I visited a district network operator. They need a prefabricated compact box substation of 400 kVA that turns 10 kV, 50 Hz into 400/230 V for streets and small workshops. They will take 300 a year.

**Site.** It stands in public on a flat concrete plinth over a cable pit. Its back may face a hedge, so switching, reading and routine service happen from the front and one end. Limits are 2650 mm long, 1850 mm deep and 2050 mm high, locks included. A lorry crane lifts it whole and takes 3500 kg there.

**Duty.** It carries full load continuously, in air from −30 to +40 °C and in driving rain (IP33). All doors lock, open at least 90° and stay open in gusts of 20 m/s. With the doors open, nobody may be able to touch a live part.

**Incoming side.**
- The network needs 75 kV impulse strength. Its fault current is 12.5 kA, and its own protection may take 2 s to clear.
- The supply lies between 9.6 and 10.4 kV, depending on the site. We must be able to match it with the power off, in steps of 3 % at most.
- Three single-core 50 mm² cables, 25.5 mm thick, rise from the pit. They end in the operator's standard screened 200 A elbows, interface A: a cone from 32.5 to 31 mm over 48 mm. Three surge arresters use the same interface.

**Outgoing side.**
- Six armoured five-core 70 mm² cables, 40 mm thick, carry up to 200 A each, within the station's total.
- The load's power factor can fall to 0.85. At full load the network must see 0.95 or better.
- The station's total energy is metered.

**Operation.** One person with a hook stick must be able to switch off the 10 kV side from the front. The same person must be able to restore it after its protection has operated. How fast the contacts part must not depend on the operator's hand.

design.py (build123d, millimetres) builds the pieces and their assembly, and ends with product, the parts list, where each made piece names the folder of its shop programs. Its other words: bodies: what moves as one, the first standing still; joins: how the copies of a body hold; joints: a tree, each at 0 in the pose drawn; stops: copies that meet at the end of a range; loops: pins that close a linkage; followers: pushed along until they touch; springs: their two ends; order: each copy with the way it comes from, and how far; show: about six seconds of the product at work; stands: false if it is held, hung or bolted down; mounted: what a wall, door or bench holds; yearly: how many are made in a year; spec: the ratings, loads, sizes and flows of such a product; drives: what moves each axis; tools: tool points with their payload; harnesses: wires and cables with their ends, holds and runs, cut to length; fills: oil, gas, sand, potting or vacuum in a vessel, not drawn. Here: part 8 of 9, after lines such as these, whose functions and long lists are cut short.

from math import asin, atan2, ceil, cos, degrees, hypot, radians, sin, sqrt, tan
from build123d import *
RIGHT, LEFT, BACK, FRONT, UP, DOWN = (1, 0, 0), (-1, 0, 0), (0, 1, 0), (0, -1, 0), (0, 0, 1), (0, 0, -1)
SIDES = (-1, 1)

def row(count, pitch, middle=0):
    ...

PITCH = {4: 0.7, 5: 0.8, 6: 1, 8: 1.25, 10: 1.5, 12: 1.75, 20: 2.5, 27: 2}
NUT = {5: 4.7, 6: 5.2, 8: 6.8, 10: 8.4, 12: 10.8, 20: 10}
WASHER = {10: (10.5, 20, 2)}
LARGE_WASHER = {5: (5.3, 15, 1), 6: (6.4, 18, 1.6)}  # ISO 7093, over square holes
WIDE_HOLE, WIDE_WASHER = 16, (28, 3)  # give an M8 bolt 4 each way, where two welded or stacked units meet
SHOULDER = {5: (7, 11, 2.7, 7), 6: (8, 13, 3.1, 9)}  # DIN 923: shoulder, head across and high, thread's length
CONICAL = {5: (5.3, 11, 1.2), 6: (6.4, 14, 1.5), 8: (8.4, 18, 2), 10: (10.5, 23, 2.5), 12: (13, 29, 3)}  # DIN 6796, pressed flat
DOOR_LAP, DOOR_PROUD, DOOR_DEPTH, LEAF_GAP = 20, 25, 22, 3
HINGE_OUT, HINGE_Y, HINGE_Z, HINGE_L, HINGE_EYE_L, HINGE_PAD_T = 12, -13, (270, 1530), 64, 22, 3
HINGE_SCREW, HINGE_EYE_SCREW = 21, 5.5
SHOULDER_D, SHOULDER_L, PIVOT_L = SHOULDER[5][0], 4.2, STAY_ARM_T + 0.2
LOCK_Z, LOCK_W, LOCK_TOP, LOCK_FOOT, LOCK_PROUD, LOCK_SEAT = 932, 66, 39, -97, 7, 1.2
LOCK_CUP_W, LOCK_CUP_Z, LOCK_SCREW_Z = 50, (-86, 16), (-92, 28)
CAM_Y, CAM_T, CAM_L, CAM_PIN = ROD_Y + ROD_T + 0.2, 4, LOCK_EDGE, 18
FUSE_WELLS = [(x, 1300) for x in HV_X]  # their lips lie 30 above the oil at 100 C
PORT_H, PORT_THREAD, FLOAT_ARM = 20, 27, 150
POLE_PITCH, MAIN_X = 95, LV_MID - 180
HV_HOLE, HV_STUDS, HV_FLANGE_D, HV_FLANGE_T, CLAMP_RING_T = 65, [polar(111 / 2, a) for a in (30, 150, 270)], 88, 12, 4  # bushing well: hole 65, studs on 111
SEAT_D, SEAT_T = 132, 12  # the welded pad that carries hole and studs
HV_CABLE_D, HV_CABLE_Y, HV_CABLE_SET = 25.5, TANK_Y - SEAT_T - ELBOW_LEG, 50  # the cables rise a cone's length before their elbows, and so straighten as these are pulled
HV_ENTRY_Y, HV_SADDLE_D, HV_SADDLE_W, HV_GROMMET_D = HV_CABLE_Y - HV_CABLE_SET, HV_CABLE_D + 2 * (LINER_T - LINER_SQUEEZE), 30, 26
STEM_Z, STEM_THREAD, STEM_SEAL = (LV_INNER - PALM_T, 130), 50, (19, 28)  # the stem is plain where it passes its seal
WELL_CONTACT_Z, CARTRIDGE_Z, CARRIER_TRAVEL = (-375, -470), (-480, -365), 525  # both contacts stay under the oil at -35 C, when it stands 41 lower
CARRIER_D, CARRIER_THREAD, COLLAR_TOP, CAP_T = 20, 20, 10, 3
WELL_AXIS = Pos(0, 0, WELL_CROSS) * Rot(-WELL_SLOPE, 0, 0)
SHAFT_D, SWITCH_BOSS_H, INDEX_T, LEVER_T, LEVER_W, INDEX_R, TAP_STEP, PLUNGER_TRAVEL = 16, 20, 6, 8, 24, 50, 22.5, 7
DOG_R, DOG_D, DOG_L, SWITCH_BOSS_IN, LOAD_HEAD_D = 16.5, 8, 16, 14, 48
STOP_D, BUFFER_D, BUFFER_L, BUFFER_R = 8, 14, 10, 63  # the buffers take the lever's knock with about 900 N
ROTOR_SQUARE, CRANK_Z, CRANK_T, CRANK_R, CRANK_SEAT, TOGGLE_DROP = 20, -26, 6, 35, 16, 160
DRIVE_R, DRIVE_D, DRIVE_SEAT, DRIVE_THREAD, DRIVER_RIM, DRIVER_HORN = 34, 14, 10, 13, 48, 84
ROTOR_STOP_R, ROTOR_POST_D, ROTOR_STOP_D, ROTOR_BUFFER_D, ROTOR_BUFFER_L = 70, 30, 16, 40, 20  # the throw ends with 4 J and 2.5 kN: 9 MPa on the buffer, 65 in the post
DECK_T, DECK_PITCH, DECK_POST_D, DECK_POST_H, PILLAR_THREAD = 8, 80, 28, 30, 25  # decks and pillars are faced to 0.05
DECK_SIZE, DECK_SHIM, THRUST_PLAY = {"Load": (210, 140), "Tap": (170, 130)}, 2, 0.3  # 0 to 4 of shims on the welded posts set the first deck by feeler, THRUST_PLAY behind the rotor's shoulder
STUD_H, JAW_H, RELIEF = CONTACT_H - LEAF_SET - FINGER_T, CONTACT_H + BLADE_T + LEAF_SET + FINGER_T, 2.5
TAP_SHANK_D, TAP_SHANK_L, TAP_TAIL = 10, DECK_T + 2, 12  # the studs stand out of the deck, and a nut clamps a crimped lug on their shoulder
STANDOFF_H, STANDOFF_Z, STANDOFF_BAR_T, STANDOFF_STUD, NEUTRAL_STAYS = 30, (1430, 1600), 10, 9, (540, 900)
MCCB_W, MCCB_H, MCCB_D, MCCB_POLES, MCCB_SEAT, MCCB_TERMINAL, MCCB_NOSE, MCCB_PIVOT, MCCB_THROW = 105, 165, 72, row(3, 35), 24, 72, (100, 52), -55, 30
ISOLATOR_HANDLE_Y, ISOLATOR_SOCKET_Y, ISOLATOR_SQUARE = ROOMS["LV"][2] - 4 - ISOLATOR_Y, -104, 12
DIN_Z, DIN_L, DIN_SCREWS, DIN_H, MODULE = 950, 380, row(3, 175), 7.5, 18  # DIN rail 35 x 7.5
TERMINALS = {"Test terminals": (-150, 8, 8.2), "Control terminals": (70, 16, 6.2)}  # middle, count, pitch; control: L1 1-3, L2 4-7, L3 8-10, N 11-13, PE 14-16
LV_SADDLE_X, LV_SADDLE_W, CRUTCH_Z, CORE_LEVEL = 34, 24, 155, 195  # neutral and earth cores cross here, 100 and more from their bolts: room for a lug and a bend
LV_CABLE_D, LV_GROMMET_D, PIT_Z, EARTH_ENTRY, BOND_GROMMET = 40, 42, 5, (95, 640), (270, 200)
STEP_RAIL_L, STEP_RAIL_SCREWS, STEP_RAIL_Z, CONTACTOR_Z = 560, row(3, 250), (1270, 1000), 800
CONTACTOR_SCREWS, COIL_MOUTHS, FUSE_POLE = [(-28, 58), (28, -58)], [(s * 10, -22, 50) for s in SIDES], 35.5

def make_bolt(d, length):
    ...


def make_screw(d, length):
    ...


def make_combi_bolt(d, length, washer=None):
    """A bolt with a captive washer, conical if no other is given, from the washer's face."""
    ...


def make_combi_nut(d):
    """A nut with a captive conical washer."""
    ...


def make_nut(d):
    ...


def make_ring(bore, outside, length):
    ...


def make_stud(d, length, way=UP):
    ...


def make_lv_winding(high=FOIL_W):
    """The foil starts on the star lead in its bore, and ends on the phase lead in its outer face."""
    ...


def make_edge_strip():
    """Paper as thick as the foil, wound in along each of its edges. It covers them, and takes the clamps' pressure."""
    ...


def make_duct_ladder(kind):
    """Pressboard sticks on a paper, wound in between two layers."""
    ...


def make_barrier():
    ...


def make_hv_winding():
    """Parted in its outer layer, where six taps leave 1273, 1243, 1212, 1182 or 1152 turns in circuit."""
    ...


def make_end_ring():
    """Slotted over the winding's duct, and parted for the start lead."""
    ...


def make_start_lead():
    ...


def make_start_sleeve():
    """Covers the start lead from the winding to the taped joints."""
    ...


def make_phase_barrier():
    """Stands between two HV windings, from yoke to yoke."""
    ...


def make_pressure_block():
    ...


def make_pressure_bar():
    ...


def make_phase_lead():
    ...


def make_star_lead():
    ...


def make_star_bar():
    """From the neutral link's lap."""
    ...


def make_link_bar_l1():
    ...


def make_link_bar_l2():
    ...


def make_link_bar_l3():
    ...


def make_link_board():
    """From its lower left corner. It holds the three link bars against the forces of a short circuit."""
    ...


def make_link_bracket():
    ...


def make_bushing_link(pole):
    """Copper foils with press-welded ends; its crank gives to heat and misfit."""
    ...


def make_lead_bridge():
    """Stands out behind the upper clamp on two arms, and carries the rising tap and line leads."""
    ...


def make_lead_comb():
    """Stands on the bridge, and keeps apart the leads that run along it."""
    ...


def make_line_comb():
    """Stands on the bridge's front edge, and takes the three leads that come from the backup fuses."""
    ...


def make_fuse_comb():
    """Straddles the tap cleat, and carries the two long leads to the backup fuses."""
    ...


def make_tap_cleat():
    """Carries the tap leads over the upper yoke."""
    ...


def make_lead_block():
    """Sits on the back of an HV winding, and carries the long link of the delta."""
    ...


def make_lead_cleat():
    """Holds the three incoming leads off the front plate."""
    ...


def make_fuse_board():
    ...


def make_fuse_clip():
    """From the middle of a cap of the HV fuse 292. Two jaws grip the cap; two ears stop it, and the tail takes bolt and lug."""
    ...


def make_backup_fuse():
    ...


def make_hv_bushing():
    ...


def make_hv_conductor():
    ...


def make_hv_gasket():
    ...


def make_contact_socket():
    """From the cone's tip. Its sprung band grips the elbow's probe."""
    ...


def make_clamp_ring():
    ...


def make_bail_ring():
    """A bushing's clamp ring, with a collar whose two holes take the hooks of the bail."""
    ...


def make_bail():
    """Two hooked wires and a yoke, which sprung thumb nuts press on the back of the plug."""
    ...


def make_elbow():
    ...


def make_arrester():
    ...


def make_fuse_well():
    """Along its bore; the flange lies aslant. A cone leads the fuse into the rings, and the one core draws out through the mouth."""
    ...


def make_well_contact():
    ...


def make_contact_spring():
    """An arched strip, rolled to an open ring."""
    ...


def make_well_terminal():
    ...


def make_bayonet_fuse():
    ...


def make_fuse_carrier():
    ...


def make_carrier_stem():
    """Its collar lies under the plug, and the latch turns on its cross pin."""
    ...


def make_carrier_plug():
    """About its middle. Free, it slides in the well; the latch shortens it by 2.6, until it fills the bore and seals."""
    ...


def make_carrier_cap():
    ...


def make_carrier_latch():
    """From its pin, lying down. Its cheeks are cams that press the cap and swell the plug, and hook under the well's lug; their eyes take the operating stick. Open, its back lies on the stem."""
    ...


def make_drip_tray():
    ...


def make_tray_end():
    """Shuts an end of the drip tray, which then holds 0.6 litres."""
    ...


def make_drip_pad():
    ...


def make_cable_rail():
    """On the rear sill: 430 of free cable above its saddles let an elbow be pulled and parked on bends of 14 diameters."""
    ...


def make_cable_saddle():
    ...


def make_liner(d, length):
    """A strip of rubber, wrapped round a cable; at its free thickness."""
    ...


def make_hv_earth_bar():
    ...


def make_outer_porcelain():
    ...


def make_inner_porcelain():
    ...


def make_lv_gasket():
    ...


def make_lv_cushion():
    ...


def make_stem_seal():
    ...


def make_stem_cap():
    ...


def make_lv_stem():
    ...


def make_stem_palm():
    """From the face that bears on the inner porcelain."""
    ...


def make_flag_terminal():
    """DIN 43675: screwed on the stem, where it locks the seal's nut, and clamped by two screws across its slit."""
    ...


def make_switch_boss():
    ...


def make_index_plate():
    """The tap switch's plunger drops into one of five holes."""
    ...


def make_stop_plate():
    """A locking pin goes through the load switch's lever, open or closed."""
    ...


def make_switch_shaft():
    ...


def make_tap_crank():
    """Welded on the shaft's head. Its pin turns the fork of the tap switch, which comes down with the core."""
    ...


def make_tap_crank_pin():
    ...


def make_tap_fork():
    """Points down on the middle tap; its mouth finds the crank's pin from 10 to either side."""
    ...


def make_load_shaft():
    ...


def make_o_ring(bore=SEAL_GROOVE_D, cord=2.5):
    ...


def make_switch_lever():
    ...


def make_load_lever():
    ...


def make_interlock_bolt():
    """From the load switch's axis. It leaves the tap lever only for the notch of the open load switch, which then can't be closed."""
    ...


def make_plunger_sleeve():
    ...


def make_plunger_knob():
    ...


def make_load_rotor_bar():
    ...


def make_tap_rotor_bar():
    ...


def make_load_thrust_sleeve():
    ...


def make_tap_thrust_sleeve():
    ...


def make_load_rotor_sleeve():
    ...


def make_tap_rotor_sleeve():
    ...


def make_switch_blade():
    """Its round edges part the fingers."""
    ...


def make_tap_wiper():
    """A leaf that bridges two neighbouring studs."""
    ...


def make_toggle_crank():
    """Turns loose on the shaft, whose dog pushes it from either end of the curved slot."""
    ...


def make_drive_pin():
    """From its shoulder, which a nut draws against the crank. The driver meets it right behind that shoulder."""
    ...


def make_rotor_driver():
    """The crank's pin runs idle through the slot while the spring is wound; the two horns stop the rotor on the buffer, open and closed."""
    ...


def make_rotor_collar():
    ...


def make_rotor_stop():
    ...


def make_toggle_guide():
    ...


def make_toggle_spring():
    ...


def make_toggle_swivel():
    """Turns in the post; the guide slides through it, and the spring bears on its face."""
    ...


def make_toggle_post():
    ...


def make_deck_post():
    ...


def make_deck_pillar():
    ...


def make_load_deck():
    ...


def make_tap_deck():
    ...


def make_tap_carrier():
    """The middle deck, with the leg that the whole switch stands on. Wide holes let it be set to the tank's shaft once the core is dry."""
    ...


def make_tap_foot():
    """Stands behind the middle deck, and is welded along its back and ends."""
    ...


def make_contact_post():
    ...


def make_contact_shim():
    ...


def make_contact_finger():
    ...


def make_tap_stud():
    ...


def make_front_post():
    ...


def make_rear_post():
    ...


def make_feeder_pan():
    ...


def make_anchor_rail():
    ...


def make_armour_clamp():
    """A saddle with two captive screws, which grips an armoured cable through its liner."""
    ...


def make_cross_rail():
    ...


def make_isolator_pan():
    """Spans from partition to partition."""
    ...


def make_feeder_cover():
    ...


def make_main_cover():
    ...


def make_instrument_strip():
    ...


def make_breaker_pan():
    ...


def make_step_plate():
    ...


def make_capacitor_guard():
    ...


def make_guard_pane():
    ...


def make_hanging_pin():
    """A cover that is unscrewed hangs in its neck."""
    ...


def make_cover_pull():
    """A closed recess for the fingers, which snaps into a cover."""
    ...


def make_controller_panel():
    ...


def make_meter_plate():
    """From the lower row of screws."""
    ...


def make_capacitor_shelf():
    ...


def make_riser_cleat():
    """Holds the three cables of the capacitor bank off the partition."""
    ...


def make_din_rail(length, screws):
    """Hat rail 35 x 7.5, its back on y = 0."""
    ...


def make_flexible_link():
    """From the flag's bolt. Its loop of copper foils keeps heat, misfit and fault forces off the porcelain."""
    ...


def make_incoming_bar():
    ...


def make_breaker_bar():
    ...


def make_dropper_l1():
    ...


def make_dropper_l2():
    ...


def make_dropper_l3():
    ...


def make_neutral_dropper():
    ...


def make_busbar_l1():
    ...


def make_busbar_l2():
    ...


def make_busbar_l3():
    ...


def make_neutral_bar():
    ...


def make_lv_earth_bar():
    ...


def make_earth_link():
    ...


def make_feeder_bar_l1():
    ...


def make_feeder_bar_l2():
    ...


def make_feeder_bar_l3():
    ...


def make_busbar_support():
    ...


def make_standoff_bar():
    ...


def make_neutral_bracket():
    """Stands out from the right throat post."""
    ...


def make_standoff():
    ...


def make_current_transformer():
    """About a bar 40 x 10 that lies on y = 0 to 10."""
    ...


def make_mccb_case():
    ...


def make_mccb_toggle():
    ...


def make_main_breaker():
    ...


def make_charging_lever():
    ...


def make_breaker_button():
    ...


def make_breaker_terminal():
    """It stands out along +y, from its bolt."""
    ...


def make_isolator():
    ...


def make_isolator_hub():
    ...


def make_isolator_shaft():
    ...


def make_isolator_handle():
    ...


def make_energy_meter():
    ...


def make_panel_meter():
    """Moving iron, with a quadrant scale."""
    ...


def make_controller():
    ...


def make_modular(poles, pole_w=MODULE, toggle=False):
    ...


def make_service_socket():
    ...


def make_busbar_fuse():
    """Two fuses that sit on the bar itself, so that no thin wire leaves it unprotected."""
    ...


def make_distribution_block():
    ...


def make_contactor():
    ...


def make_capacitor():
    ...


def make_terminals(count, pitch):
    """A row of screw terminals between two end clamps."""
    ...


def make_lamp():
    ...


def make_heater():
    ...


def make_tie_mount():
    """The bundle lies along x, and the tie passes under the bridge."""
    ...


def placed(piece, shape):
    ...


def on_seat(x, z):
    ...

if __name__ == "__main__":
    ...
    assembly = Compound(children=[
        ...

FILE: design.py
        *placed("LV winding", make_lv_winding()),  # LV winding
        *placed("Barrier", make_barrier()),  # Barrier
        *placed("LV duct ladder", make_duct_ladder("LV")),  # LV duct ladder
        *placed("Main duct ladder", make_duct_ladder("Main")),  # Main duct ladder
        *placed("HV duct ladder", make_duct_ladder("HV")),  # HV duct ladder
        *placed("HV winding", make_hv_winding()),  # HV winding
        *placed("End ring", make_end_ring()),  # End ring
        *placed("Edge strip", make_edge_strip()),  # Edge strip
        *placed("Phase barrier", make_phase_barrier()),  # Phase barrier
        *placed("Start lead", make_start_lead()),  # Start lead
        *placed("Start sleeve", make_start_sleeve()),  # Start sleeve
        *placed("Pressure block", make_pressure_block()),  # Pressure block
        *placed("Pressure bar", make_pressure_bar()),  # Pressure bar
        *placed("Phase lead", make_phase_lead()),  # Phase lead
        *placed("Star lead", make_star_lead()),  # Star lead
        *placed("Star bar", make_star_bar()),  # Star bar
        *placed("Link bar L1", make_link_bar_l1()),  # Link bar L1
        *placed("Link bar L2", make_link_bar_l2()),  # Link bar L2
        *placed("Link bar L3", make_link_bar_l3()),  # Link bar L3
        *placed("Link board", make_link_board()),  # Link board
        *placed("Link bracket", make_link_bracket()),  # Link bracket
        *placed("Bushing link", make_bushing_link(0)),  # Bushing link
        *placed("Neutral link", make_bushing_link(3)),  # Neutral link
        *placed("Lead bridge", make_lead_bridge()),  # Lead bridge
        *placed("Lead comb", make_lead_comb()),  # Lead comb
        *placed("Line comb", make_line_comb()),  # Line comb
        *placed("Fuse comb", make_fuse_comb()),  # Fuse comb
        *placed("Lead block", make_lead_block()),  # Lead block
        *placed("Lead cleat", make_lead_cleat()),  # Lead cleat
        *placed("Tap cleat", make_tap_cleat()),  # Tap cleat
        *placed("Fuse board", make_fuse_board()),  # Fuse board
        *placed("Fuse clip", make_fuse_clip()),  # Fuse clip
        *placed("Backup fuse", make_backup_fuse()),  # Backup fuse
        *placed("HV bushing", make_hv_bushing()),  # HV bushing
        *placed("HV conductor", make_hv_conductor()),  # HV conductor
        *placed("Contact socket", make_contact_socket()),  # Contact socket
        *placed("HV gasket", make_hv_gasket()),  # HV gasket
        *placed("Clamp ring", make_clamp_ring()),  # Clamp ring
        *placed("Bail ring", make_bail_ring()),  # Bail ring
        *placed("Elbow", make_elbow()),  # Elbow
        *placed("Arrester", make_arrester()),  # Arrester
        *placed("Bail", make_bail()),  # Bail
        *placed("Fuse well", make_fuse_well()),  # Fuse well

        *placed("Well contact", make_well_contact()),  # Well contact
        *placed("Contact spring", make_contact_spring()),  # Contact spring
        *placed("Well terminal", make_well_terminal()),  # Well terminal
        *placed("Bayonet fuse", make_bayonet_fuse()),  # Bayonet fuse
        *placed("Fuse carrier", make_fuse_carrier()),  # Fuse carrier
        *placed("Carrier plug", make_carrier_plug()),  # Carrier plug
        *placed("Carrier cap", make_carrier_cap()),  # Carrier cap
        *placed("Carrier stem", make_carrier_stem()),  # Carrier stem
        *placed("Carrier latch", make_carrier_latch()),  # Carrier latch
        *placed("Drip tray", make_drip_tray()),  # Drip tray
        *placed("Tray end", make_tray_end()),  # Tray end
        *placed("Drip pad", make_drip_pad()),  # Drip pad
        *placed("Cable rail", make_cable_rail()),  # Cable rail
        *placed("Cable saddle", make_cable_saddle()),  # Cable saddle
        *placed("HV cable liner", make_liner(HV_CABLE_D, HV_SADDLE_W)),  # HV cable liner
        *placed("Armour clamp", make_armour_clamp()),  # Armour clamp
        *placed("LV cable liner", make_liner(LV_CABLE_D, LV_SADDLE_W)),  # LV cable liner
        *placed("HV earth bar", make_hv_earth_bar()),  # HV earth bar
        *placed("Outer porcelain", make_outer_porcelain()),  # Outer porcelain
        *placed("Inner porcelain", make_inner_porcelain()),  # Inner porcelain
        *placed("LV gasket", make_lv_gasket()),  # LV gasket
        *placed("LV cushion", make_lv_cushion()),  # LV cushion
        *placed("Stem seal", make_stem_seal()),  # Stem seal
        *placed("Stem cap", make_stem_cap()),  # Stem cap
        *placed("LV stem", make_lv_stem()),  # LV stem
        *placed("Flag terminal", make_flag_terminal()),  # Flag terminal
        *placed("Stem palm", make_stem_palm()),  # Stem palm
        *placed("Switch boss", make_switch_boss()),  # Switch boss
        *placed("Index plate", make_index_plate()),  # Index plate
        *placed("Stop plate", make_stop_plate()),  # Stop plate
        *placed("Stop pin", make_stud(STOP_D, 16)),  # Stop pin
        *placed("Stop buffer", make_ring(STOP_D + 0.1, BUFFER_D, BUFFER_L)),  # Stop buffer
        *placed("Rotor buffer", make_ring(ROTOR_STOP_D + 0.1, ROTOR_BUFFER_D, ROTOR_BUFFER_L)),  # Rotor buffer
        *placed("Switch shaft", make_switch_shaft()),  # Switch shaft
        *placed("Tap crank", make_tap_crank()),  # Tap crank
        *placed("Tap crank pin", make_tap_crank_pin()),  # Tap crank pin
        *placed("Tap fork", make_tap_fork()),  # Tap fork
        *placed("Load shaft", make_load_shaft()),  # Load shaft
        *placed("Cross pin", make_stud(6, 30)),  # Cross pin
        *placed("O-ring", make_o_ring()),  # O-ring
        *placed("Switch lever", make_switch_lever()),  # Switch lever
        *placed("Load lever", make_load_lever()),  # Load lever
        *placed("Interlock bolt", make_interlock_bolt()),  # Interlock bolt
        *placed("Plunger sleeve", make_plunger_sleeve()),  # Plunger sleeve
        *placed("Plunger knob", make_plunger_knob()),  # Plunger knob
        *placed("Load rotor bar", make_load_rotor_bar()),  # Load rotor bar
        *placed("Tap rotor bar", make_tap_rotor_bar()),  # Tap rotor bar
        *placed("Load rotor sleeve", make_load_rotor_sleeve()),  # Load rotor sleeve
        *placed("Load thrust sleeve", make_load_thrust_sleeve()),  # Load thrust sleeve
        *placed("Tap rotor sleeve", make_tap_rotor_sleeve()),  # Tap rotor sleeve
        *placed("Tap thrust sleeve", make_tap_thrust_sleeve()),  # Tap thrust sleeve
        *placed("Rotor washer", make_ring(10.5, 30, 2.5)),  # Rotor washer
        *placed("Switch blade", make_switch_blade()),  # Switch blade
        *placed("Tap wiper", make_tap_wiper()),  # Tap wiper
        *placed("Toggle crank", make_toggle_crank()),  # Toggle crank
        *placed("Drive pin", make_drive_pin()),  # Drive pin
        *placed("Lock nut M8", make_nut(8)),  # Lock nut M8
        *placed("Dog pin", make_stud(DOG_D, DOG_L)),  # Dog pin
        *placed("Rotor driver", make_rotor_driver()),  # Rotor driver
        *placed("Rotor collar", make_rotor_collar()),  # Rotor collar
        *placed("Rotor stop", make_rotor_stop()),  # Rotor stop
        *placed("Toggle guide", make_toggle_guide()),  # Toggle guide
        *placed("Toggle spring", make_toggle_spring()),  # Toggle spring
        *placed("Toggle swivel", make_toggle_swivel()),  # Toggle swivel
        *placed("Toggle post", make_toggle_post()),  # Toggle post
        *placed("Deck post", make_deck_post()),  # Deck post
        *placed("Deck pillar", make_deck_pillar()),  # Deck pillar
        *placed("Deck bolt", make_bolt(10, PILLAR_THREAD)),  # Deck bolt
        *placed("Deck shims", make_ring(10.2, 22, DECK_SHIM)),  # Deck shims
        *placed("Deck nut", make_nut(10)),  # Deck nut
        *placed("Board bolt", make_bolt(10, 40)),  # Board bolt
        *placed("Load deck", make_load_deck()),  # Load deck
        *placed("Tap deck", make_tap_deck()),  # Tap deck
        *placed("Tap carrier", make_tap_carrier()),  # Tap carrier
        *placed("Tap foot", make_tap_foot()),  # Tap foot
        *placed("Contact post", make_contact_post()),  # Contact post
        *placed("Contact shim", make_contact_shim()),  # Contact shim
        *placed("Contact finger", make_contact_finger()),  # Contact finger
        *placed("Tap stud", make_tap_stud()),  # Tap stud
        *placed("Front post", make_front_post()),  # Front post
        *placed("Rear post", make_rear_post()),  # Rear post
        *placed("Feeder pan", make_feeder_pan()),  # Feeder pan
        *placed("Anchor rail", make_anchor_rail()),  # Anchor rail
        *placed("Cross rail", make_cross_rail()),  # Cross rail
        *placed("Isolator pan", make_isolator_pan()),  # Isolator pan
        *placed("Meter plate", make_meter_plate()),  # Meter plate
        *placed("Feeder cover", make_feeder_cover()),  # Feeder cover
        *placed("Main cover", make_main_cover()),  # Main cover
        *placed("Instrument strip", make_instrument_strip()),  # Instrument strip
        *placed("Breaker pan", make_breaker_pan()),  # Breaker pan
        *placed("Step plate", make_step_plate()),  # Step plate
        *placed("Capacitor shelf", make_capacitor_shelf()),  # Capacitor shelf
        *placed("Riser cleat", make_riser_cleat()),  # Riser cleat
        *placed("Capacitor guard", make_capacitor_guard()),  # Capacitor guard
        *placed("Guard pane", make_guard_pane()),  # Guard pane
        *placed("Cover pull", make_cover_pull()),  # Cover pull
        *placed("Hanging pin", make_hanging_pin()),  # Hanging pin
        *placed("Controller panel", make_controller_panel()),  # Controller panel
        *placed("Incoming bar", make_incoming_bar()),  # Incoming bar
        *placed("Flexible link", make_flexible_link()),  # Flexible link
        *placed("Breaker bar", make_breaker_bar()),  # Breaker bar
        *placed("Dropper L1", make_dropper_l1()),  # Dropper L1
        *placed("Dropper L2", make_dropper_l2()),  # Dropper L2
        *placed("Dropper L3", make_dropper_l3()),  # Dropper L3
        *placed("Neutral dropper", make_neutral_dropper()),  # Neutral dropper
        *placed("Busbar L1", make_busbar_l1()),  # Busbar L1
        *placed("Busbar L2", make_busbar_l2()),  # Busbar L2
        *placed("Busbar L3", make_busbar_l3()),  # Busbar L3
        *placed("Neutral bar", make_neutral_bar()),  # Neutral bar
        *placed("LV earth bar", make_lv_earth_bar()),  # LV earth bar
        *placed("Earth link", make_earth_link()),  # Earth link
        *placed("Feeder bar L1", make_feeder_bar_l1()),  # Feeder bar L1
        *placed("Feeder bar L2", make_feeder_bar_l2()),  # Feeder bar L2
        *placed("Feeder bar L3", make_feeder_bar_l3()),  # Feeder bar L3
        *placed("Busbar support", make_busbar_support()),  # Busbar support
        *placed("Standoff bar", make_standoff_bar()),  # Standoff bar
        *placed("Neutral bracket", make_neutral_bracket()),  # Neutral bracket
        *placed("Standoff", make_standoff()),  # Standoff
        *placed("Current transformer", make_current_transformer()),  # Current transformer
        *placed("Main breaker", make_main_breaker()),  # Main breaker
        *placed("Charging lever", make_charging_lever()),  # Charging lever
        *placed("Breaker terminal", make_breaker_terminal()),  # Breaker terminal
        *placed("Off button", make_breaker_button()),  # Off button
        *placed("On button", make_breaker_button()),  # On button
        *placed("Isolator", make_isolator()),  # Isolator
        *placed("Isolator hub", make_isolator_hub()),  # Isolator hub
        *placed("Isolator shaft", make_isolator_shaft()),  # Isolator shaft
        *placed("Isolator handle", make_isolator_handle()),  # Isolator handle
        *placed("Set screw", make_stud(6, 16, DOWN)),  # Set screw
        *placed("Breaker case", make_mccb_case()),  # Breaker case
        *placed("Breaker toggle", make_mccb_toggle()),  # Breaker toggle
        *placed("Energy meter", make_energy_meter()),  # Energy meter
        *placed("Voltmeter", make_panel_meter()),  # Voltmeter
        *placed("Ammeter", make_panel_meter()),  # Ammeter
        *placed("Controller", make_controller()),  # Controller
        *placed("Meter rail", make_din_rail(DIN_L, DIN_SCREWS)),  # Meter rail
        *placed("Step rail", make_din_rail(STEP_RAIL_L, STEP_RAIL_SCREWS)),  # Step rail
        *placed("Surge protector", make_modular(4)),  # Surge protector
        *placed("Surge breaker", make_modular(4, toggle=True)),  # Surge breaker
        *placed("Meter breaker", make_modular(3, toggle=True)),  # Meter breaker
        *placed("Socket breaker", make_modular(2, toggle=True)),  # Socket breaker
        *placed("Busbar fuse", make_busbar_fuse()),  # Busbar fuse
        *placed("Service socket", make_service_socket()),  # Service socket
        *placed("Test terminals", make_terminals(*TERMINALS["Test terminals"][1:])),  # Test terminals
        *placed("Control terminals", make_terminals(*TERMINALS["Control terminals"][1:])),  # Control terminals
        *placed("Lamp", make_lamp()),  # Lamp
        *placed("Heater", make_heater()),  # Heater
        *placed("Tie mount", make_tie_mount()),  # Tie mount
        *placed("Distribution block", make_distribution_block()),  # Distribution block
        *placed("Step fuse", make_modular(3, FUSE_POLE)),  # Step fuse
        *placed("Bank control fuse", make_modular(3)),  # Bank control fuse
        *placed("Contactor", make_contactor()),  # Contactor
        *placed("Capacitor", make_capacitor()),  # Capacitor
        *placed("Bolt M8x20", make_bolt(8, 20)),  # Bolt M8x20
        *placed("Bolt M8x35", make_bolt(8, 35)),  # Bolt M8x35
        *placed("Bolt M8x45", make_bolt(8, 45)),  # Bolt M8x45
        *placed("Bolt M10x25", make_bolt(10, 25)),  # Bolt M10x25
        *placed("Bolt M10x45", make_bolt(10, 45)),  # Bolt M10x45
        *placed("Bolt M12x65", make_bolt(12, 65)),  # Bolt M12x65
        *placed("Brass nut M20", make_nut(20)),  # Brass nut M20
        *placed("Combi bolt M5x10", make_combi_bolt(5, 10)),  # Combi bolt M5x10
        *placed("Combi bolt M6x12", make_combi_bolt(6, 12)),  # Combi bolt M6x12
        *placed("Combi bolt M6x16", make_combi_bolt(6, 16)),  # Combi bolt M6x16
        *placed("Combi bolt M8x12", make_combi_bolt(8, 12)),  # Combi bolt M8x12
        *placed("Combi bolt M8x16", make_combi_bolt(8, 16)),  # Combi bolt M8x16
        *placed("Combi bolt M8x20", make_combi_bolt(8, 20)),  # Combi bolt M8x20
        *placed("Combi bolt M8x40", make_combi_bolt(8, 40)),  # Combi bolt M8x40
        *placed("Washer bolt M8x20", make_combi_bolt(8, 20, WIDE_WASHER)),  # Washer bolt M8x20
        *placed("Washer bolt M8x25", make_combi_bolt(8, 25, WIDE_WASHER)),  # Washer bolt M8x25
        *placed("Combi bolt M10x22", make_combi_bolt(10, 22)),  # Combi bolt M10x22
        *placed("Combi bolt M10x25", make_combi_bolt(10, 25)),  # Combi bolt M10x25
        *placed("Combi bolt M10x30", make_combi_bolt(10, 30)),  # Combi bolt M10x30
        *placed("Combi bolt M12x20", make_combi_bolt(12, 20)),  # Combi bolt M12x20
        *placed("Combi bolt M12x25", make_combi_bolt(12, 25)),  # Combi bolt M12x25
        *placed("Combi bolt M12x30", make_combi_bolt(12, 30)),  # Combi bolt M12x30
        *placed("Combi bolt M12x35", make_combi_bolt(12, 35)),  # Combi bolt M12x35
        *placed("Combi bolt M12x40", make_combi_bolt(12, 40)),  # Combi bolt M12x40
        *placed("Combi bolt M12x45", make_combi_bolt(12, 45)),  # Combi bolt M12x45
        *placed("Combi nut M6", make_combi_nut(6)),  # Combi nut M6
        *placed("Combi nut M8", make_combi_nut(8)),  # Combi nut M8
        *placed("Combi nut M10", make_combi_nut(10)),  # Combi nut M10
        *placed("Combi nut M12", make_combi_nut(12)),  # Combi nut M12
        *placed("Nut M12", make_nut(12)),  # Nut M12
        *placed("Screw M4x8", make_screw(4, 8)),  # Screw M4x8
        *placed("Screw M4x16", make_screw(4, 16)),  # Screw M4x16
        *placed("Screw M4x35", make_screw(4, 35)),  # Screw M4x35
        *placed("Screw M5x8", make_screw(5, 8)),  # Screw M5x8
        *placed("Screw M5x12", make_screw(5, 12)),  # Screw M5x12
        *placed("Tapping screw 4.2x9.5", make_screw(4.2, 9.5)),  # Tapping screw 4.2x9.5
        *placed("Tapping screw 4.8x13", make_screw(4.8, 13)),  # Tapping screw 4.8x13
        *placed("Screw M6x12", make_screw(6, 12)),  # Screw M6x12
        *placed("Screw M6x16", make_screw(6, 16)),  # Screw M6x16
        *placed("Threaded rod M10x45", make_stud(10, 45, DOWN)),  # Threaded rod M10x45
        *placed("Threaded rod M12x220", make_stud(12, 220, DOWN)),  # Threaded rod M12x220
        *placed("Threaded rod M12x770", make_stud(12, 770, DOWN)),  # Threaded rod M12x770
        *placed("Large washer M5", make_ring(*LARGE_WASHER[5])),  # Large washer M5
        *placed("Large washer M6", make_ring(*LARGE_WASHER[6])),  # Large washer M6
        *placed("Washer M10", make_ring(*WASHER[10])),  # Washer M10
    ])

# ---------------------------------------------------------------- product

S235, DC01, DX51, STAINLESS, BOLT_STEEL = "mild steel S235", "steel DC01", "galvanised steel DX51D", "stainless steel 304", "bolt steel 23MnB4"
ALUMINIUM, BRASS, COPPER, CORE_STEEL = "aluminium 5052-H32", "brass C360", "copper ETP", "grain-oriented electrical steel"
GREEN, ZINC, SATIN, GREY, DARK = "#27735a paint", "zinc steel", "#cdd2d8 paint", "light grey plastic", "dark grey plastic"
PAPER, GLASS_CLOTH, RESIN, GLAZE = "#b98a52 plastic", "#b9c47a plastic", "#8a3324 plastic", "#5a2d1c plastic"
HINGE = "stainless cabinet pin hinge, 64 long"
LOCK = "rainproof swing-handle lock 66 x 136, with friction flap, key cylinder and quarter-turn detent"
SHOOT = "shoot bolt 10 mm with ball detent, 20 travel"
NBR, G10, PRIMER = "rubber NBR", "G10 laminate", "#8c3b2a paint"
DRAIN = "drain and sampling ball valve DN15 with cap, M27 x 2 with bonded seal"
PLUNGER = "sprung index plunger M12, pin 6, 7 travel"
WELL = on_seat(*FUSE_WELLS[0]) * WELL_AXIS
PANEL_GREY, TIN = "#d3d6d2 paint", "tin"
ACB = "air circuit breaker, fixed, 3-pole 400 V 630 A 50 kA, hand-charged"
ISOLATOR = "switch-disconnector 3-pole 400 V 630 A, for a 12 mm square shaft"
MCCB = "moulded-case circuit breaker 3-pole 400 V 250 A 35 kA, trip adjustable from 100 A"


def made(folder, material, finish, **more):
    return {"folder": folder, "material": material, "finish": finish, **more}


def bought(name, finish, material, grams, *threads, **more):
    return {"bought": name, "finish": finish, "material": material, "grams": grams, **({"threads": sum(threads, [])} if threads else {}), **more}


def tapped(d, points, way, depth, male=False):
    return [{"male": male, "d": d, "pitch": PITCH[d], "from": list(p), "to": list(Vector(p) + Vector(way) * depth)} for p in points]


def threaded(d, at, way, length):
    return tapped(d, [at], way, length, male=True)


def shoulder_screw(d, length, grams):
    return bought(f"shoulder screw DIN 923 M{d} x {round(length)}, A2-70, with locking patch", "stainless steel", STAINLESS, grams, threaded(d, (0, 0, -length), DOWN, SHOULDER[d][3]))


def combi_nut(d, grams):
    return bought(f"nut M{d} with captive conical washer DIN 6796", ZINC, BOLT_STEEL, grams, tapped(d, [(0, 0, 0)], UP, CONICAL[d][2] + NUT[d]))


def combi_bolt(d, length, grams):
    return bought(f"bolt M{d} with captive conical washer DIN 6796, {length} under the washer", ZINC, BOLT_STEEL, grams, threaded(d, (0, 0, 0), DOWN, length))


product = {
    "name": "Pad-mounted box substation 400 kVA, 10/0.4 kV",
    "yearly": 300,
    "pieces": {
        "Base side": made("base_side", S235, GREEN),
        "Base end": made("base_end", S235, GREEN),
        "Bearer": made("bearer", S235, GREEN),
        "Anchor strap": made("anchor_strap", S235, GREEN),
        "Terminal boss": made("terminal_boss", S235, GREEN),
        "Earth boss": made("earth_boss", S235, GREEN),
        "End wall": made("end_wall", DC01, GREEN),
        "Mullion": made("mullion", DC01, GREEN),
        "Louvre panel": made("louvre_panel", DC01, GREEN),
        "Rear panel": made("rear_panel", DC01, GREEN),
        "Rear header": made("rear_header", DC01, GREEN),
        "Rear sill": made("rear_sill", DC01, GREEN),
        "HV door rail": made("hv_door_rail", DC01, GREEN),
        "LV door rail": made("lv_door_rail", DC01, GREEN),
        "End door rail": made("end_door_rail", DC01, GREEN),
        "Top angle": made("top_angle", S235, GREEN),
        "End angle": made("end_angle", S235, GREEN),
        "LV shroud": made("lv_shroud", DC01, GREEN),
        "End shroud": made("end_shroud", DC01, GREEN),
        "Left throat post": made("left_throat_post", S235, GREEN),
        "Right throat post": made("right_throat_post", S235, GREEN),
        "HV partition": made("hv_partition", DC01, GREEN),
        "End partition": made("end_partition", DC01, GREEN),
        "Vent screen": made("vent_screen", DC01, GREEN),
        "HV floor": made("hv_floor", DX51, ZINC),
        "LV floor": made("lv_floor", DX51, ZINC),
        "End floor": made("end_floor", DC01, GREEN),
        "HV grommet": bought("cable grommet for a 50 hole, bore 26", "black rubber", "rubber EPDM", 20),
        "LV grommet": bought("cable grommet for a 50 hole, bore 42", "black rubber", "rubber EPDM", 12),
        "Earth grommet": bought("cable grommet for a 50 hole, bore 12", "black rubber", "rubber EPDM", 24),
        "Blind grommet": bought("blind grommet for a 50 hole", "black rubber", "rubber EPDM", 25),
        "Bank grommet": bought("gripping cable grommet for a 50 hole, bore 13.5", "black rubber", "rubber EPDM", 24),
        "Roof skin": made("roof_skin", DC01, GREEN),
        "Soffit": made("soffit", DC01, GREEN),
        "Gable": made("gable", DC01, GREEN),
        "Roof rib": made("roof_rib", DC01, GREEN),
        "Roof hook": made("roof_hook", S235, GREEN),
        "HV door": made("hv_door", DC01, GREEN),
        "Passive door": made("passive_door", DC01, GREEN),
        "LV door": made("lv_door", DC01, GREEN),
        "End door": made("end_door", DC01, GREEN),
        "Door stiffener": made("door_stiffener", DC01, GREEN),
        "Astragal": made("astragal", DC01, GREEN),
        "HV door seal": bought("EPDM sponge strip 16 x 12, self-adhesive, 4.3 m", "black rubber", "foam", 120),
        "Passive door seal": bought("EPDM sponge strip 16 x 12, self-adhesive, 2.8 m", "black rubber", "foam", 80),
        "LV door seal": bought("EPDM sponge strip 16 x 12, self-adhesive, 4.4 m", "black rubber", "foam", 125),
        "End door seal": bought("EPDM sponge strip 16 x 12, self-adhesive, 4.7 m", "black rubber", "foam", 135),
        "Warning plate": made("warning_plate", ALUMINIUM, "#f8d208 paint"),
        "Lock label": made("lock_label", ALUMINIUM, "white paint"),
        "Door rating plate": made("door_rating_plate", STAINLESS, "stainless steel"),
        "Hinge pad": made("hinge_pad", DC01, GREEN),
        "Hinge fork": bought(HINGE, "chrome", STAINLESS, 55, tapped(5, [(0, -HINGE_Y - HINGE_PAD_T, s * HINGE_SCREW) for s in SIDES], FRONT, 9)),
        "Hinge eye": bought(HINGE, "chrome", STAINLESS, 35, tapped(5, [(-HINGE_OUT, 0, s * HINGE_EYE_SCREW) for s in SIDES], RIGHT, 7.5)),
        "Stay bracket": made("stay_bracket", S235, GREEN),
        "Stay arm": made("stay_arm", S235, ZINC),
        "Stay track": made("stay_track", DC01, GREEN),
        "Earth tab": made("earth_tab", S235, GREEN),
        "Lock case": bought(LOCK, SATIN, "zinc", 360, tapped(4, [(0, -LOCK_SEAT, z) for z in LOCK_SCREW_Z], FRONT, LOCK_PROUD - LOCK_SEAT)),
        "Lock flap": bought(LOCK, SATIN, "zinc", 110),
        "Lock spindle": bought(LOCK, "chrome", "zinc", 40, tapped(5, [(0, DOOR_PROUD + CAM_Y + CAM_T - 0.2, 0)], FRONT, 11)),
        "Lock handle": bought(LOCK, "chrome", "zinc", 110),
        "Lock cylinder": bought(LOCK, "brass", BRASS, 30),
        "Keys": bought(LOCK, "brass", BRASS, 14),
        "Lock gasket": made("lock_gasket", "rubber EPDM", "black rubber"),
        "Lock cam": made("lock_cam", S235, ZINC),
        "Upper lock rod": made("upper_lock_rod", S235, ZINC),
        "Lower lock rod": made("lower_lock_rod", S235, ZINC),
        "Rod guide": made("rod_guide", DC01, GREEN),
        "Striker": made("striker", S235, GREEN),
        "Shoot bolt pad": made("shoot_bolt_pad", S235, GREEN),
        "Shoot bolt case": bought(SHOOT, ZINC, "zinc", 180),
        "Shoot bolt": bought(SHOOT, ZINC, S235, 55),
        "Shoulder screw": shoulder_screw(5, SHOULDER_L, 4),
        "Stay pivot screw": shoulder_screw(6, PIVOT_L, 7),
        "Stay slide screw": shoulder_screw(6, SHOULDER_L, 6),
        "Wave washer": bought("wave spring washer DIN 137 A8", "stainless steel", "stainless spring steel 301", 0.5),
        "Interlock washer": bought("wave spring washer 7.4 x 12, 1.8 high when free", "stainless steel", "stainless spring steel 301", 0.3),
        "Clinch nut M6": {"bought": "CLINCH M6"},
        "Rivet 4x3": {"bought": "RIVET 4x3", "finish": "aluminium"},
        "Tank front": made("tank_front", S235, GREEN),
        "Bushing plate": made("bushing_plate", STAINLESS, GREEN),
        "Tank wrap": made("tank_wrap", S235, GREEN),
        "Tank floor": made("tank_floor", S235, GREEN),
        "Fin wall": made("fin_wall", S235, GREEN),
        "End fin wall": made("end_fin_wall", DC01, GREEN),
        "Long rim": made("long_rim", S235, GREEN),
        "Short rim": made("short_rim", S235, GREEN),
        "Gasket stop": made("gasket_stop", S235, GREEN),
        "Cover gasket": made("cover_gasket", NBR, "black rubber"),
        "Tank cover": made("tank_cover", S235, GREEN),
        "Skid": made("skid", S235, GREEN),
        "Tank rib": made("tank_rib", S235, GREEN),
        "End rib": made("end_rib", S235, GREEN),
        "End band": made("end_band", S235, GREEN),
        "Rear band": made("rear_band", S235, GREEN),
        "Corner plate": made("corner_plate", S235, GREEN),
        "Band shoe": made("band_shoe", S235, GREEN),
        "Cover rib": made("cover_rib", S235, GREEN),
        "Fin tie": made("fin_tie", S235, GREEN),
        "End fin tie": made("end_fin_tie", S235, GREEN),
        "Floor peg": made("floor_peg", S235, "steel"),
        "Parking stand": made("parking_stand", S235, ZINC),
        "Hook pad": made("hook_pad", S235, GREEN),
        "Lifting hook": made("lifting_hook", S235, GREEN),
        "Throat angle": made("throat_angle", S235, GREEN),
        "Throat bar": made("throat_bar", S235, GREEN),
        "Throat seal": bought("EPDM sponge strip 12 x 6, self-adhesive, 5.3 m", "black rubber", "foam", 55),
        "Steady bracket": made("steady_bracket", S235, GREEN),
        "Steady beam": made("steady_beam", S235, GREEN),
        "Steady shims": bought("pack of steel shim plates 50 x 40 with a hole 15, 0.5 to 4 thick", "steel", DC01, 142),
        "Bushing seat": made("bushing_seat", S235, GREEN, threads=tapped(10, [(*at, 0) for at in HV_STUDS], DOWN, SEAT_T)),
        "Port boss": made("port_boss", S235, GREEN),
        "Pressure gauge": bought("pressure and vacuum gauge 60, -50 to 50 kPa, M27 x 2 with bonded seal", "stainless steel", STAINLESS, 260, threaded(PORT_THREAD, (0, 0, 0), DOWN, 16)),
        "Thermometer": bought("dial oil thermometer 76, 0 to 120 C, M27 x 2 with bonded seal", "stainless steel", STAINLESS, 340, threaded(PORT_THREAD, (0, 0, 0), DOWN, 16)),
        "Level gauge": bought("magnetic float oil level gauge, dial 60, range 160, M27 x 2 with bonded seal", "brass", BRASS, 380, threaded(PORT_THREAD, (0, 0, 0), DOWN, 16)),
        "Relief valve": bought("pressure relief valve 35 kPa with pull ring, M27 x 2 with bonded seal", "brass", BRASS, 250, threaded(PORT_THREAD, (0, 0, 0), DOWN, 16)),
        "Filler plug": bought("screw plug DIN 910 M27 x 2 with bonded seal", "brass", BRASS, 180, threaded(PORT_THREAD, (0, 0, 0), DOWN, 16)),
        "Drain valve": bought(DRAIN, "brass", BRASS, 380, threaded(PORT_THREAD, (0, 0, 0), DOWN, 16)),
        "Drain lever": bought(DRAIN, "#c0281e paint", S235, 40),
        "Drain pipe": made("drain_pipe", S235, "steel"),
        "Rating bracket": made("rating_bracket", DC01, GREEN),
        "Rating plate": made("rating_plate", STAINLESS, "stainless steel"),
        "Yoke": made("yoke", CORE_STEEL, "#5d6268 paint"),
        "Outer limb": made("outer_limb", CORE_STEEL, "#5d6268 paint"),
        "Middle limb": made("middle_limb", CORE_STEEL, "#5d6268 paint"),
        "Lower clamp": made("lower_clamp", S235, PRIMER),
        "Upper clamp": made("upper_clamp", S235, PRIMER),
        "Clamp pad": made("clamp_pad", "pressboard", PAPER),
        "Core strap": made("core_strap", COPPER, TIN),
        "Core foot": made("core_foot", "densified wood", "beech"),
        "Coil former": made("coil_former", "insulation winding", PAPER),
        "LV winding": made("lv_winding", "copper winding", "copper"),
        "Barrier": made("barrier", "insulation winding", PAPER),
        "LV duct ladder": bought("cooling duct ladder, pressboard sticks 8 x 4 on diamond-dotted paper, cut for the LV duct", PAPER, "pressboard", 280),
        "Main duct ladder": bought("cooling duct ladder, pressboard sticks 8 x 6 on diamond-dotted paper, cut for the main duct", PAPER, "pressboard", 390),
        "HV duct ladder": bought("cooling duct ladder, pressboard sticks 8 x 6 on diamond-dotted paper, cut for the HV duct", PAPER, "pressboard", 400),
        "HV winding": made("hv_winding", "copper winding", "copper"),
        "End ring": made("end_ring", "insulation winding", PAPER),
        "Edge strip": made("edge_strip", "insulation winding", PAPER),
        "Phase barrier": made("phase_barrier", "pressboard", PAPER),
        "Start lead": made("start_lead", COPPER, "copper"),
        "Start sleeve": bought("crepe paper tape, wound on 2.5 thick", PAPER, "kraft paper", 3),
        "Pressure block": made("pressure_block", "densified wood", "beech"),
        "Pressure bar": made("pressure_bar", "densified wood", "beech"),
        "Phase lead": made("phase_lead", COPPER, "copper"),
        "Star lead": made("star_lead", COPPER, "copper"),
        "Star bar": made("star_bar", COPPER, "copper"),
        "Link bar L1": made("link_bar_l1", COPPER, "copper"),
        "Link bar L2": made("link_bar_l2", COPPER, "copper"),
        "Link bar L3": made("link_bar_l3", COPPER, "copper"),
        "Link board": made("link_board", "densified wood", "beech"),
        "Link bracket": made("link_bracket", S235, PRIMER),
        "Bushing link": bought("laminated flexible copper connector 40 x 6, 190 long, press-welded ends", "copper", COPPER, 400),
        "Neutral link": bought("laminated flexible copper connector 40 x 6, 310 long, press-welded ends, neutral", "copper", COPPER, 660),
        "Lead bridge": made("lead_bridge", "laminated pressboard", PAPER),
        "Lead comb": made("lead_comb", "laminated pressboard", PAPER),
        "Line comb": made("line_comb", "laminated pressboard", PAPER),
        "Fuse comb": made("fuse_comb", "laminated pressboard", PAPER),
        "Lead block": made("lead_block", "laminated pressboard", PAPER),
        "Lead cleat": made("lead_cleat", "densified wood", "beech"),
        "Tap cleat": made("tap_cleat", "densified wood", "beech"),
        "Fuse board": made("fuse_board", "laminated pressboard", PAPER),
        "Fuse clip": made("fuse_clip", "phosphor bronze", "silver"),
        "Backup fuse": bought("oil-tight current-limiting HV fuse 12 kV 100 A 40 kA, 292 long", "white plastic", "porcelain", 1700),
        "HV bushing": made("hv_bushing", "cast epoxy", RESIN),
        "HV conductor": made("hv_conductor", COPPER, "copper"),
        "Contact socket": bought("press-in socket with silvered louvre band for a 7.9 pin, 250 A, knurled 12 x 34", "silver", "beryllium copper", 20),
        "HV gasket": made("hv_gasket", NBR, "black rubber"),
        "Clamp ring": made("clamp_ring", "aluminium 6061-T6", "aluminium"),
        "Bail ring": made("bail_ring", "aluminium 6061-T6", "aluminium"),
        "Elbow": bought("screened elbow connector 12 kV 200 A, interface A, for 50 mm2", "black rubber", "rubber EPDM", 750),
        "Arrester": bought("screened elbow surge arrester, zinc oxide, 17 kV 5 kA, interface A", "black rubber", "rubber EPDM", 1900),
        "Bail": bought("hold-down bail for an interface A connector, spring wire 4", "stainless steel", "stainless spring steel 301", 130),
        "Fuse well": made("fuse_well", "cast epoxy", RESIN),
        "Well contact": made("well_contact", BRASS, "brass"),
        "Contact spring": bought("silvered louvre contact band for a 22 pin, 250 A", "silver", "beryllium copper", 1, flexible=True),
        "Well terminal": made("well_terminal", BRASS, "brass"),
        "Bayonet fuse": bought("dual-sensing bayonet fuse cartridge 15.5 kV 40 A", "brass", BRASS, 110, threaded(8, (0, 0, CARTRIDGE_Z[1]), UP, 14)),
        "Fuse carrier": made("fuse_carrier", G10, GLASS_CLOTH, threads=tapped(8, [(0, 0, 0)], DOWN, CARRIER_THREAD + 4) + tapped(8, [(0, 0, CARTRIDGE_Z[1])], UP, 20)),
        "Carrier plug": made("carrier_plug", NBR, "black rubber"),
        "Carrier cap": made("carrier_cap", STAINLESS, "stainless steel"),
        "Carrier stem": made("carrier_stem", "stainless steel 303", "stainless steel", threads=threaded(8, (0, 0, -RELIEF), DOWN, CARRIER_THREAD - RELIEF)),
        "Carrier latch": made("carrier_latch", STAINLESS, "stainless steel"),
        "Drip tray": made("drip_tray", DC01, GREEN),
        "Tray end": made("tray_end", DC01, GREEN),
        "Drip pad": made("drip_pad", "felt", "felt"),
        "Cable rail": made("cable_rail", S235, ZINC),
        "Cable saddle": bought("cable clamp, saddle type, 31.5 mm", "black plastic", "PA6-GF30", 30),
        "HV cable liner": bought("cable clamp liner, EPDM strip 30 x 4", "black rubber", "rubber EPDM", 13),
        "Armour clamp": bought("saddle clamp 46 mm for lined armoured cable, with two captive M6 screws", ZINC, DC01, 90, *[threaded(6, (s * LV_SADDLE_X, 0, 0), DOWN, 9) for s in SIDES]),
        "LV cable liner": bought("cable clamp liner, EPDM strip 24 x 4", "black rubber", "rubber EPDM", 16),
        "HV earth bar": made("hv_earth_bar", COPPER, "copper"),
        "Outer porcelain": made("outer_porcelain", "porcelain", GLAZE),
        "Inner porcelain": made("inner_porcelain", "porcelain", GLAZE),
        "LV gasket": made("lv_gasket", NBR, "black rubber"),
        "LV cushion": made("lv_cushion", "pressboard", PAPER),
        "Stem seal": made("stem_seal", NBR, "black rubber"),
        "Stem cap": made("stem_cap", BRASS, "brass"),
        "LV stem": made("lv_stem", COPPER, "copper", threads=threaded(20, (0, 0, STEM_Z[1]), DOWN, STEM_THREAD)),
        "Flag terminal": bought("tinned flag terminal DIN 43675, 630 A, M20, with clamp screws", TIN, "brass CW617N", 650, tapped(20, [(0, 0, 0)], UP, 37)),
        "Stem palm": made("stem_palm", COPPER, "copper"),
        "Switch boss": made("switch_boss", S235, GREEN),
        "Index plate": made("index_plate", S235, GREEN),
        "Stop plate": made("stop_plate", S235, GREEN),
        "Stop pin": {"bought": "ISO2338 8x16"},
        "Stop buffer": bought("polyurethane buffer sleeve 8 x 14 x 10, 90 Shore A", "black rubber", "cast polyurethane", 1.2),
        "Rotor buffer": bought("polyurethane buffer sleeve 16 x 40 x 20, 90 Shore A, oil-resistant", "black rubber", "cast polyurethane", 26),
        "Switch shaft": made("switch_shaft", STAINLESS, "stainless steel"),
        "Tap crank": made("tap_crank", STAINLESS, "stainless steel"),
        "Tap crank pin": made("tap_crank_pin", STAINLESS, "stainless steel"),
        "Tap fork": made("tap_fork", S235, "steel"),
        "Load shaft": made("load_shaft", STAINLESS, "stainless steel"),
        "Cross pin": {"bought": "ISO2338 6x30"},
        "O-ring": {"bought": "ORING 12x2.5", "material": NBR},
        "Switch lever": made("switch_lever", S235, "#c0281e paint"),
        "Load lever": made("load_lever", S235, "#c0281e paint"),
        "Interlock bolt": made("interlock_bolt", STAINLESS, "stainless steel"),
        "Plunger sleeve": bought(PLUNGER, "stainless steel", STAINLESS, 20, threaded(12, (0, 0, 0), DOWN, LEVER_T - 0.5)),
        "Plunger knob": bought(PLUNGER, "black plastic", STAINLESS, 15),
        "Load rotor bar": made("load_rotor_bar", G10, GLASS_CLOTH),
        "Tap rotor bar": made("tap_rotor_bar", G10, GLASS_CLOTH),
        "Load rotor sleeve": made("load_rotor_sleeve", "filament-wound GRP", GLASS_CLOTH),
        "Load thrust sleeve": made("load_thrust_sleeve", G10, GLASS_CLOTH),
        "Tap rotor sleeve": made("tap_rotor_sleeve", "filament-wound GRP", GLASS_CLOTH),
        "Tap thrust sleeve": made("tap_thrust_sleeve", G10, GLASS_CLOTH),
        "Rotor washer": bought("large washer ISO 7093 10", ZINC, S235, 12),
        "Switch blade": made("switch_blade", COPPER, "silver"),
        "Tap wiper": made("tap_wiper", "beryllium copper", "silver", flexible=True),
        "Toggle crank": made("toggle_crank", "steel C45", "blackened steel"),
        "Drive pin": made("drive_pin", "alloy steel 42CrMo4", "blackened steel", threads=threaded(8, (0, 0, CRANK_T - 0.5), UP, DRIVE_THREAD)),
        "Lock nut M8": bought("all-metal prevailing torque nut M8, DIN 980 V", ZINC, BOLT_STEEL, 5, tapped(8, [(0, 0, 0)], UP, NUT[8])),
        "Dog pin": bought("hardened parallel pin ISO 8734 8 x 16", "steel", "bearing steel 100Cr6", 6.3),
        "Rotor driver": made("rotor_driver", "wear steel 450 HB", "steel"),
        "Rotor collar": made("rotor_collar", S235, "steel"),
        "Rotor stop": made("rotor_stop", S235, "steel"),
        "Toggle guide": made("toggle_guide", S235, "steel"),
        "Toggle spring": made("toggle_spring", "spring steel", "steel"),
        "Toggle swivel": made("toggle_swivel", BRASS, "brass"),
        "Toggle post": made("toggle_post", S235, "steel"),
        "Deck post": made("deck_post", S235, "steel", threads=tapped(10, [(0, 0, 0)], UP, DECK_POST_H)),
        "Deck pillar": bought("glass-epoxy hexagon spacer bolt M10, male and female, 72 long", GLASS_CLOTH, G10, 38, threaded(10, (0, 0, 0), DOWN, PILLAR_THREAD), tapped(10, [(0, 0, DECK_PITCH - DECK_T)], DOWN, PILLAR_THREAD)),
        "Deck bolt": bought("glass-epoxy hexagon bolt M10 x 25", GLASS_CLOTH, G10, 6, threaded(10, (0, 0, 0), DOWN, PILLAR_THREAD)),
        "Deck shims": bought("pack of shim washers 10 x 22, 0.1 to 1 thick", "steel", "spring steel", 4.7),
        "Deck nut": bought("glass-epoxy hexagon nut M10", GLASS_CLOTH, G10, 2.5, tapped(10, [(0, 0, 0)], UP, NUT[10])),

        "Board bolt": bought("glass-epoxy hexagon bolt M10 x 40", GLASS_CLOTH, G10, 8, threaded(10, (0, 0, 0), DOWN, 40)),
        "Load deck": made("load_deck", G10, GLASS_CLOTH),
        "Tap deck": made("tap_deck", G10, GLASS_CLOTH),
        "Tap carrier": made("tap_carrier", G10, GLASS_CLOTH),
        "Tap foot": made("tap_foot", S235, PRIMER),
        "Contact post": made("contact_post", COPPER, "copper"),
        "Contact shim": made("contact_shim", COPPER, "copper"),
        "Contact finger": made("contact_finger", "beryllium copper", "silver", flexible=True),
        "Tap stud": made("tap_stud", BRASS, "brass", threads=threaded(6, (0, 0, -TAP_SHANK_L), DOWN, TAP_TAIL)),
        "Front post": made("front_post", DX51, ZINC),
        "Rear post": made("rear_post", DX51, ZINC),
        "Feeder pan": made("feeder_pan", DX51, ZINC),
        "Anchor rail": made("anchor_rail", DX51, ZINC),
        "Cross rail": made("cross_rail", DX51, ZINC),
        "Isolator pan": made("isolator_pan", DX51, ZINC),
        "Meter plate": made("meter_plate", DX51, ZINC),
        "Feeder cover": made("feeder_cover", DC01, PANEL_GREY),
        "Main cover": made("main_cover", DC01, PANEL_GREY),
        "Instrument strip": made("instrument_strip", DC01, PANEL_GREY),
        "Breaker pan": made("breaker_pan", DX51, ZINC),
        "Step plate": made("step_plate", DX51, ZINC),
        "Capacitor shelf": made("capacitor_shelf", DX51, ZINC),
        "Riser cleat": made("riser_cleat", "GPO-3 laminate", "#b3302a plastic"),
        "Capacitor guard": made("capacitor_guard", DC01, PANEL_GREY),
        "Guard pane": made("guard_pane", "PC V0", "clear"),
        "Cover pull": bought("snap-in recessed pull 90 x 32", "black plastic", "PC-ABS V0", 18),
        "Hanging pin": bought("necked locating pin 10 x 22 with M6 stud", ZINC, BOLT_STEEL, 10, threaded(6, (0, 0, 0), DOWN, 8)),
        "Controller panel": made("controller_panel", DC01, PANEL_GREY),
        "Incoming bar": made("incoming_bar", COPPER, "copper"),
        "Flexible link": bought("laminated flexible copper connector 40 x 10, 250 long, tinned press-welded ends", TIN, COPPER, 890),
        "Breaker bar": made("breaker_bar", COPPER, "copper"),
        "Dropper L1": made("dropper_l1", COPPER, "copper"),
        "Dropper L2": made("dropper_l2", COPPER, "copper"),
        "Dropper L3": made("dropper_l3", COPPER, "copper"),
        "Neutral dropper": made("neutral_dropper", COPPER, "copper"),
        "Busbar L1": made("busbar_l1", COPPER, "copper"),
        "Busbar L2": made("busbar_l2", COPPER, "copper"),
        "Busbar L3": made("busbar_l3", COPPER, "copper"),
        "Neutral bar": made("neutral_bar", COPPER, "copper"),
        "LV earth bar": made("lv_earth_bar", COPPER, "copper"),
        "Earth link": made("earth_link", COPPER, "copper"),
        "Feeder bar L1": made("feeder_bar_l1", COPPER, "copper"),
        "Feeder bar L2": made("feeder_bar_l2", COPPER, "copper"),
        "Feeder bar L3": made("feeder_bar_l3", COPPER, "copper"),
        "Busbar support": made("busbar_support", "GPO-3 laminate", "#b3302a plastic"),
        "Standoff bar": made("standoff_bar", S235, GREEN, threads=tapped(8, [(x, 0, 0) for x in row(3, POLE_PITCH)], FRONT, STANDOFF_BAR_T)),
        "Neutral bracket": made("neutral_bracket", S235, GREEN),
        "Standoff": bought("standoff insulator 1 kV, 30 high, M8 stud and insert", "#b3302a plastic", "BMC", 50, threaded(8, (0, 0, 0), DOWN, STANDOFF_STUD), tapped(8, [(0, 0, STANDOFF_H)], DOWN, 11)),
        "Current transformer": bought("window current transformer 600/5 A class 0.5 for bar 40 x 10", DARK, "PC V0", 420, tapped(4, [(0, -14, 28)], BACK, 6)),
        "Main breaker": bought(ACB, DARK, "BMC", 38000),
        "Charging lever": bought(ACB, "black plastic", "PA6-GF30 V0", 150),
        "Breaker terminal": bought(ACB, "copper", COPPER, 370),
        "Off button": bought(ACB, "#c0281e plastic", "PC V0", 5),
        "On button": bought(ACB, "#2a9d4a plastic", "PC V0", 5),
        "Isolator": bought(ISOLATOR, GREY, "BMC", 4950),
        "Isolator hub": bought(ISOLATOR, ZINC, S235, 100, tapped(6, [(11, ISOLATOR_SOCKET_Y - 12, 0)], LEFT, 5)),
        "Isolator shaft": made("isolator_shaft", S235, ZINC),
        "Isolator handle": bought("rotary switch handle for a 12 mm square shaft", "black plastic", "PA6-GF30", 120, tapped(6, [(22, -12, 0)], LEFT, 16)),
        "Set screw": {"bought": "ISO4026 M6x16"},
        "Breaker case": bought(MCCB, GREY, "BMC", 1900, tapped(8, [(x, -MCCB_SEAT, s * MCCB_TERMINAL) for x in MCCB_POLES for s in SIDES], BACK, 14)),
        "Breaker toggle": bought(MCCB, "black plastic", "PA6-GF30 V0", 12),
        "Energy meter": bought("three-phase energy meter 3 x 230/400 V 5 A, 2 W", GREY, "PC V0", 1700),
        "Voltmeter": bought("panel voltmeter 72, 0 to 450 V", "white plastic", "PC V0", 180),
        "Ammeter": bought("panel ammeter 72, 600/5 A", "white plastic", "PC V0", 180),
        "Controller": bought("power factor controller 144, 400 V 5 A, 6 relay outputs, 5 W", DARK, "PC V0", 600),
        "Meter rail": bought("slotted DIN rail 35 x 7.5, 380 long", ZINC, DX51, 125),
        "Step rail": bought("slotted DIN rail 35 x 7.5, 560 long", ZINC, DX51, 185),
        "Surge protector": bought("modular surge protector 4-pole 385 V 40 kA", GREY, "PA6 V0", 460),
        "Surge breaker": bought("miniature circuit breaker 4-pole 400 V C32, 15 kA", "white plastic", "PA6 V0", 480),
        "Meter breaker": bought("miniature circuit breaker 3-pole 400 V C6, 15 kA", "white plastic", "PA6 V0", 360),
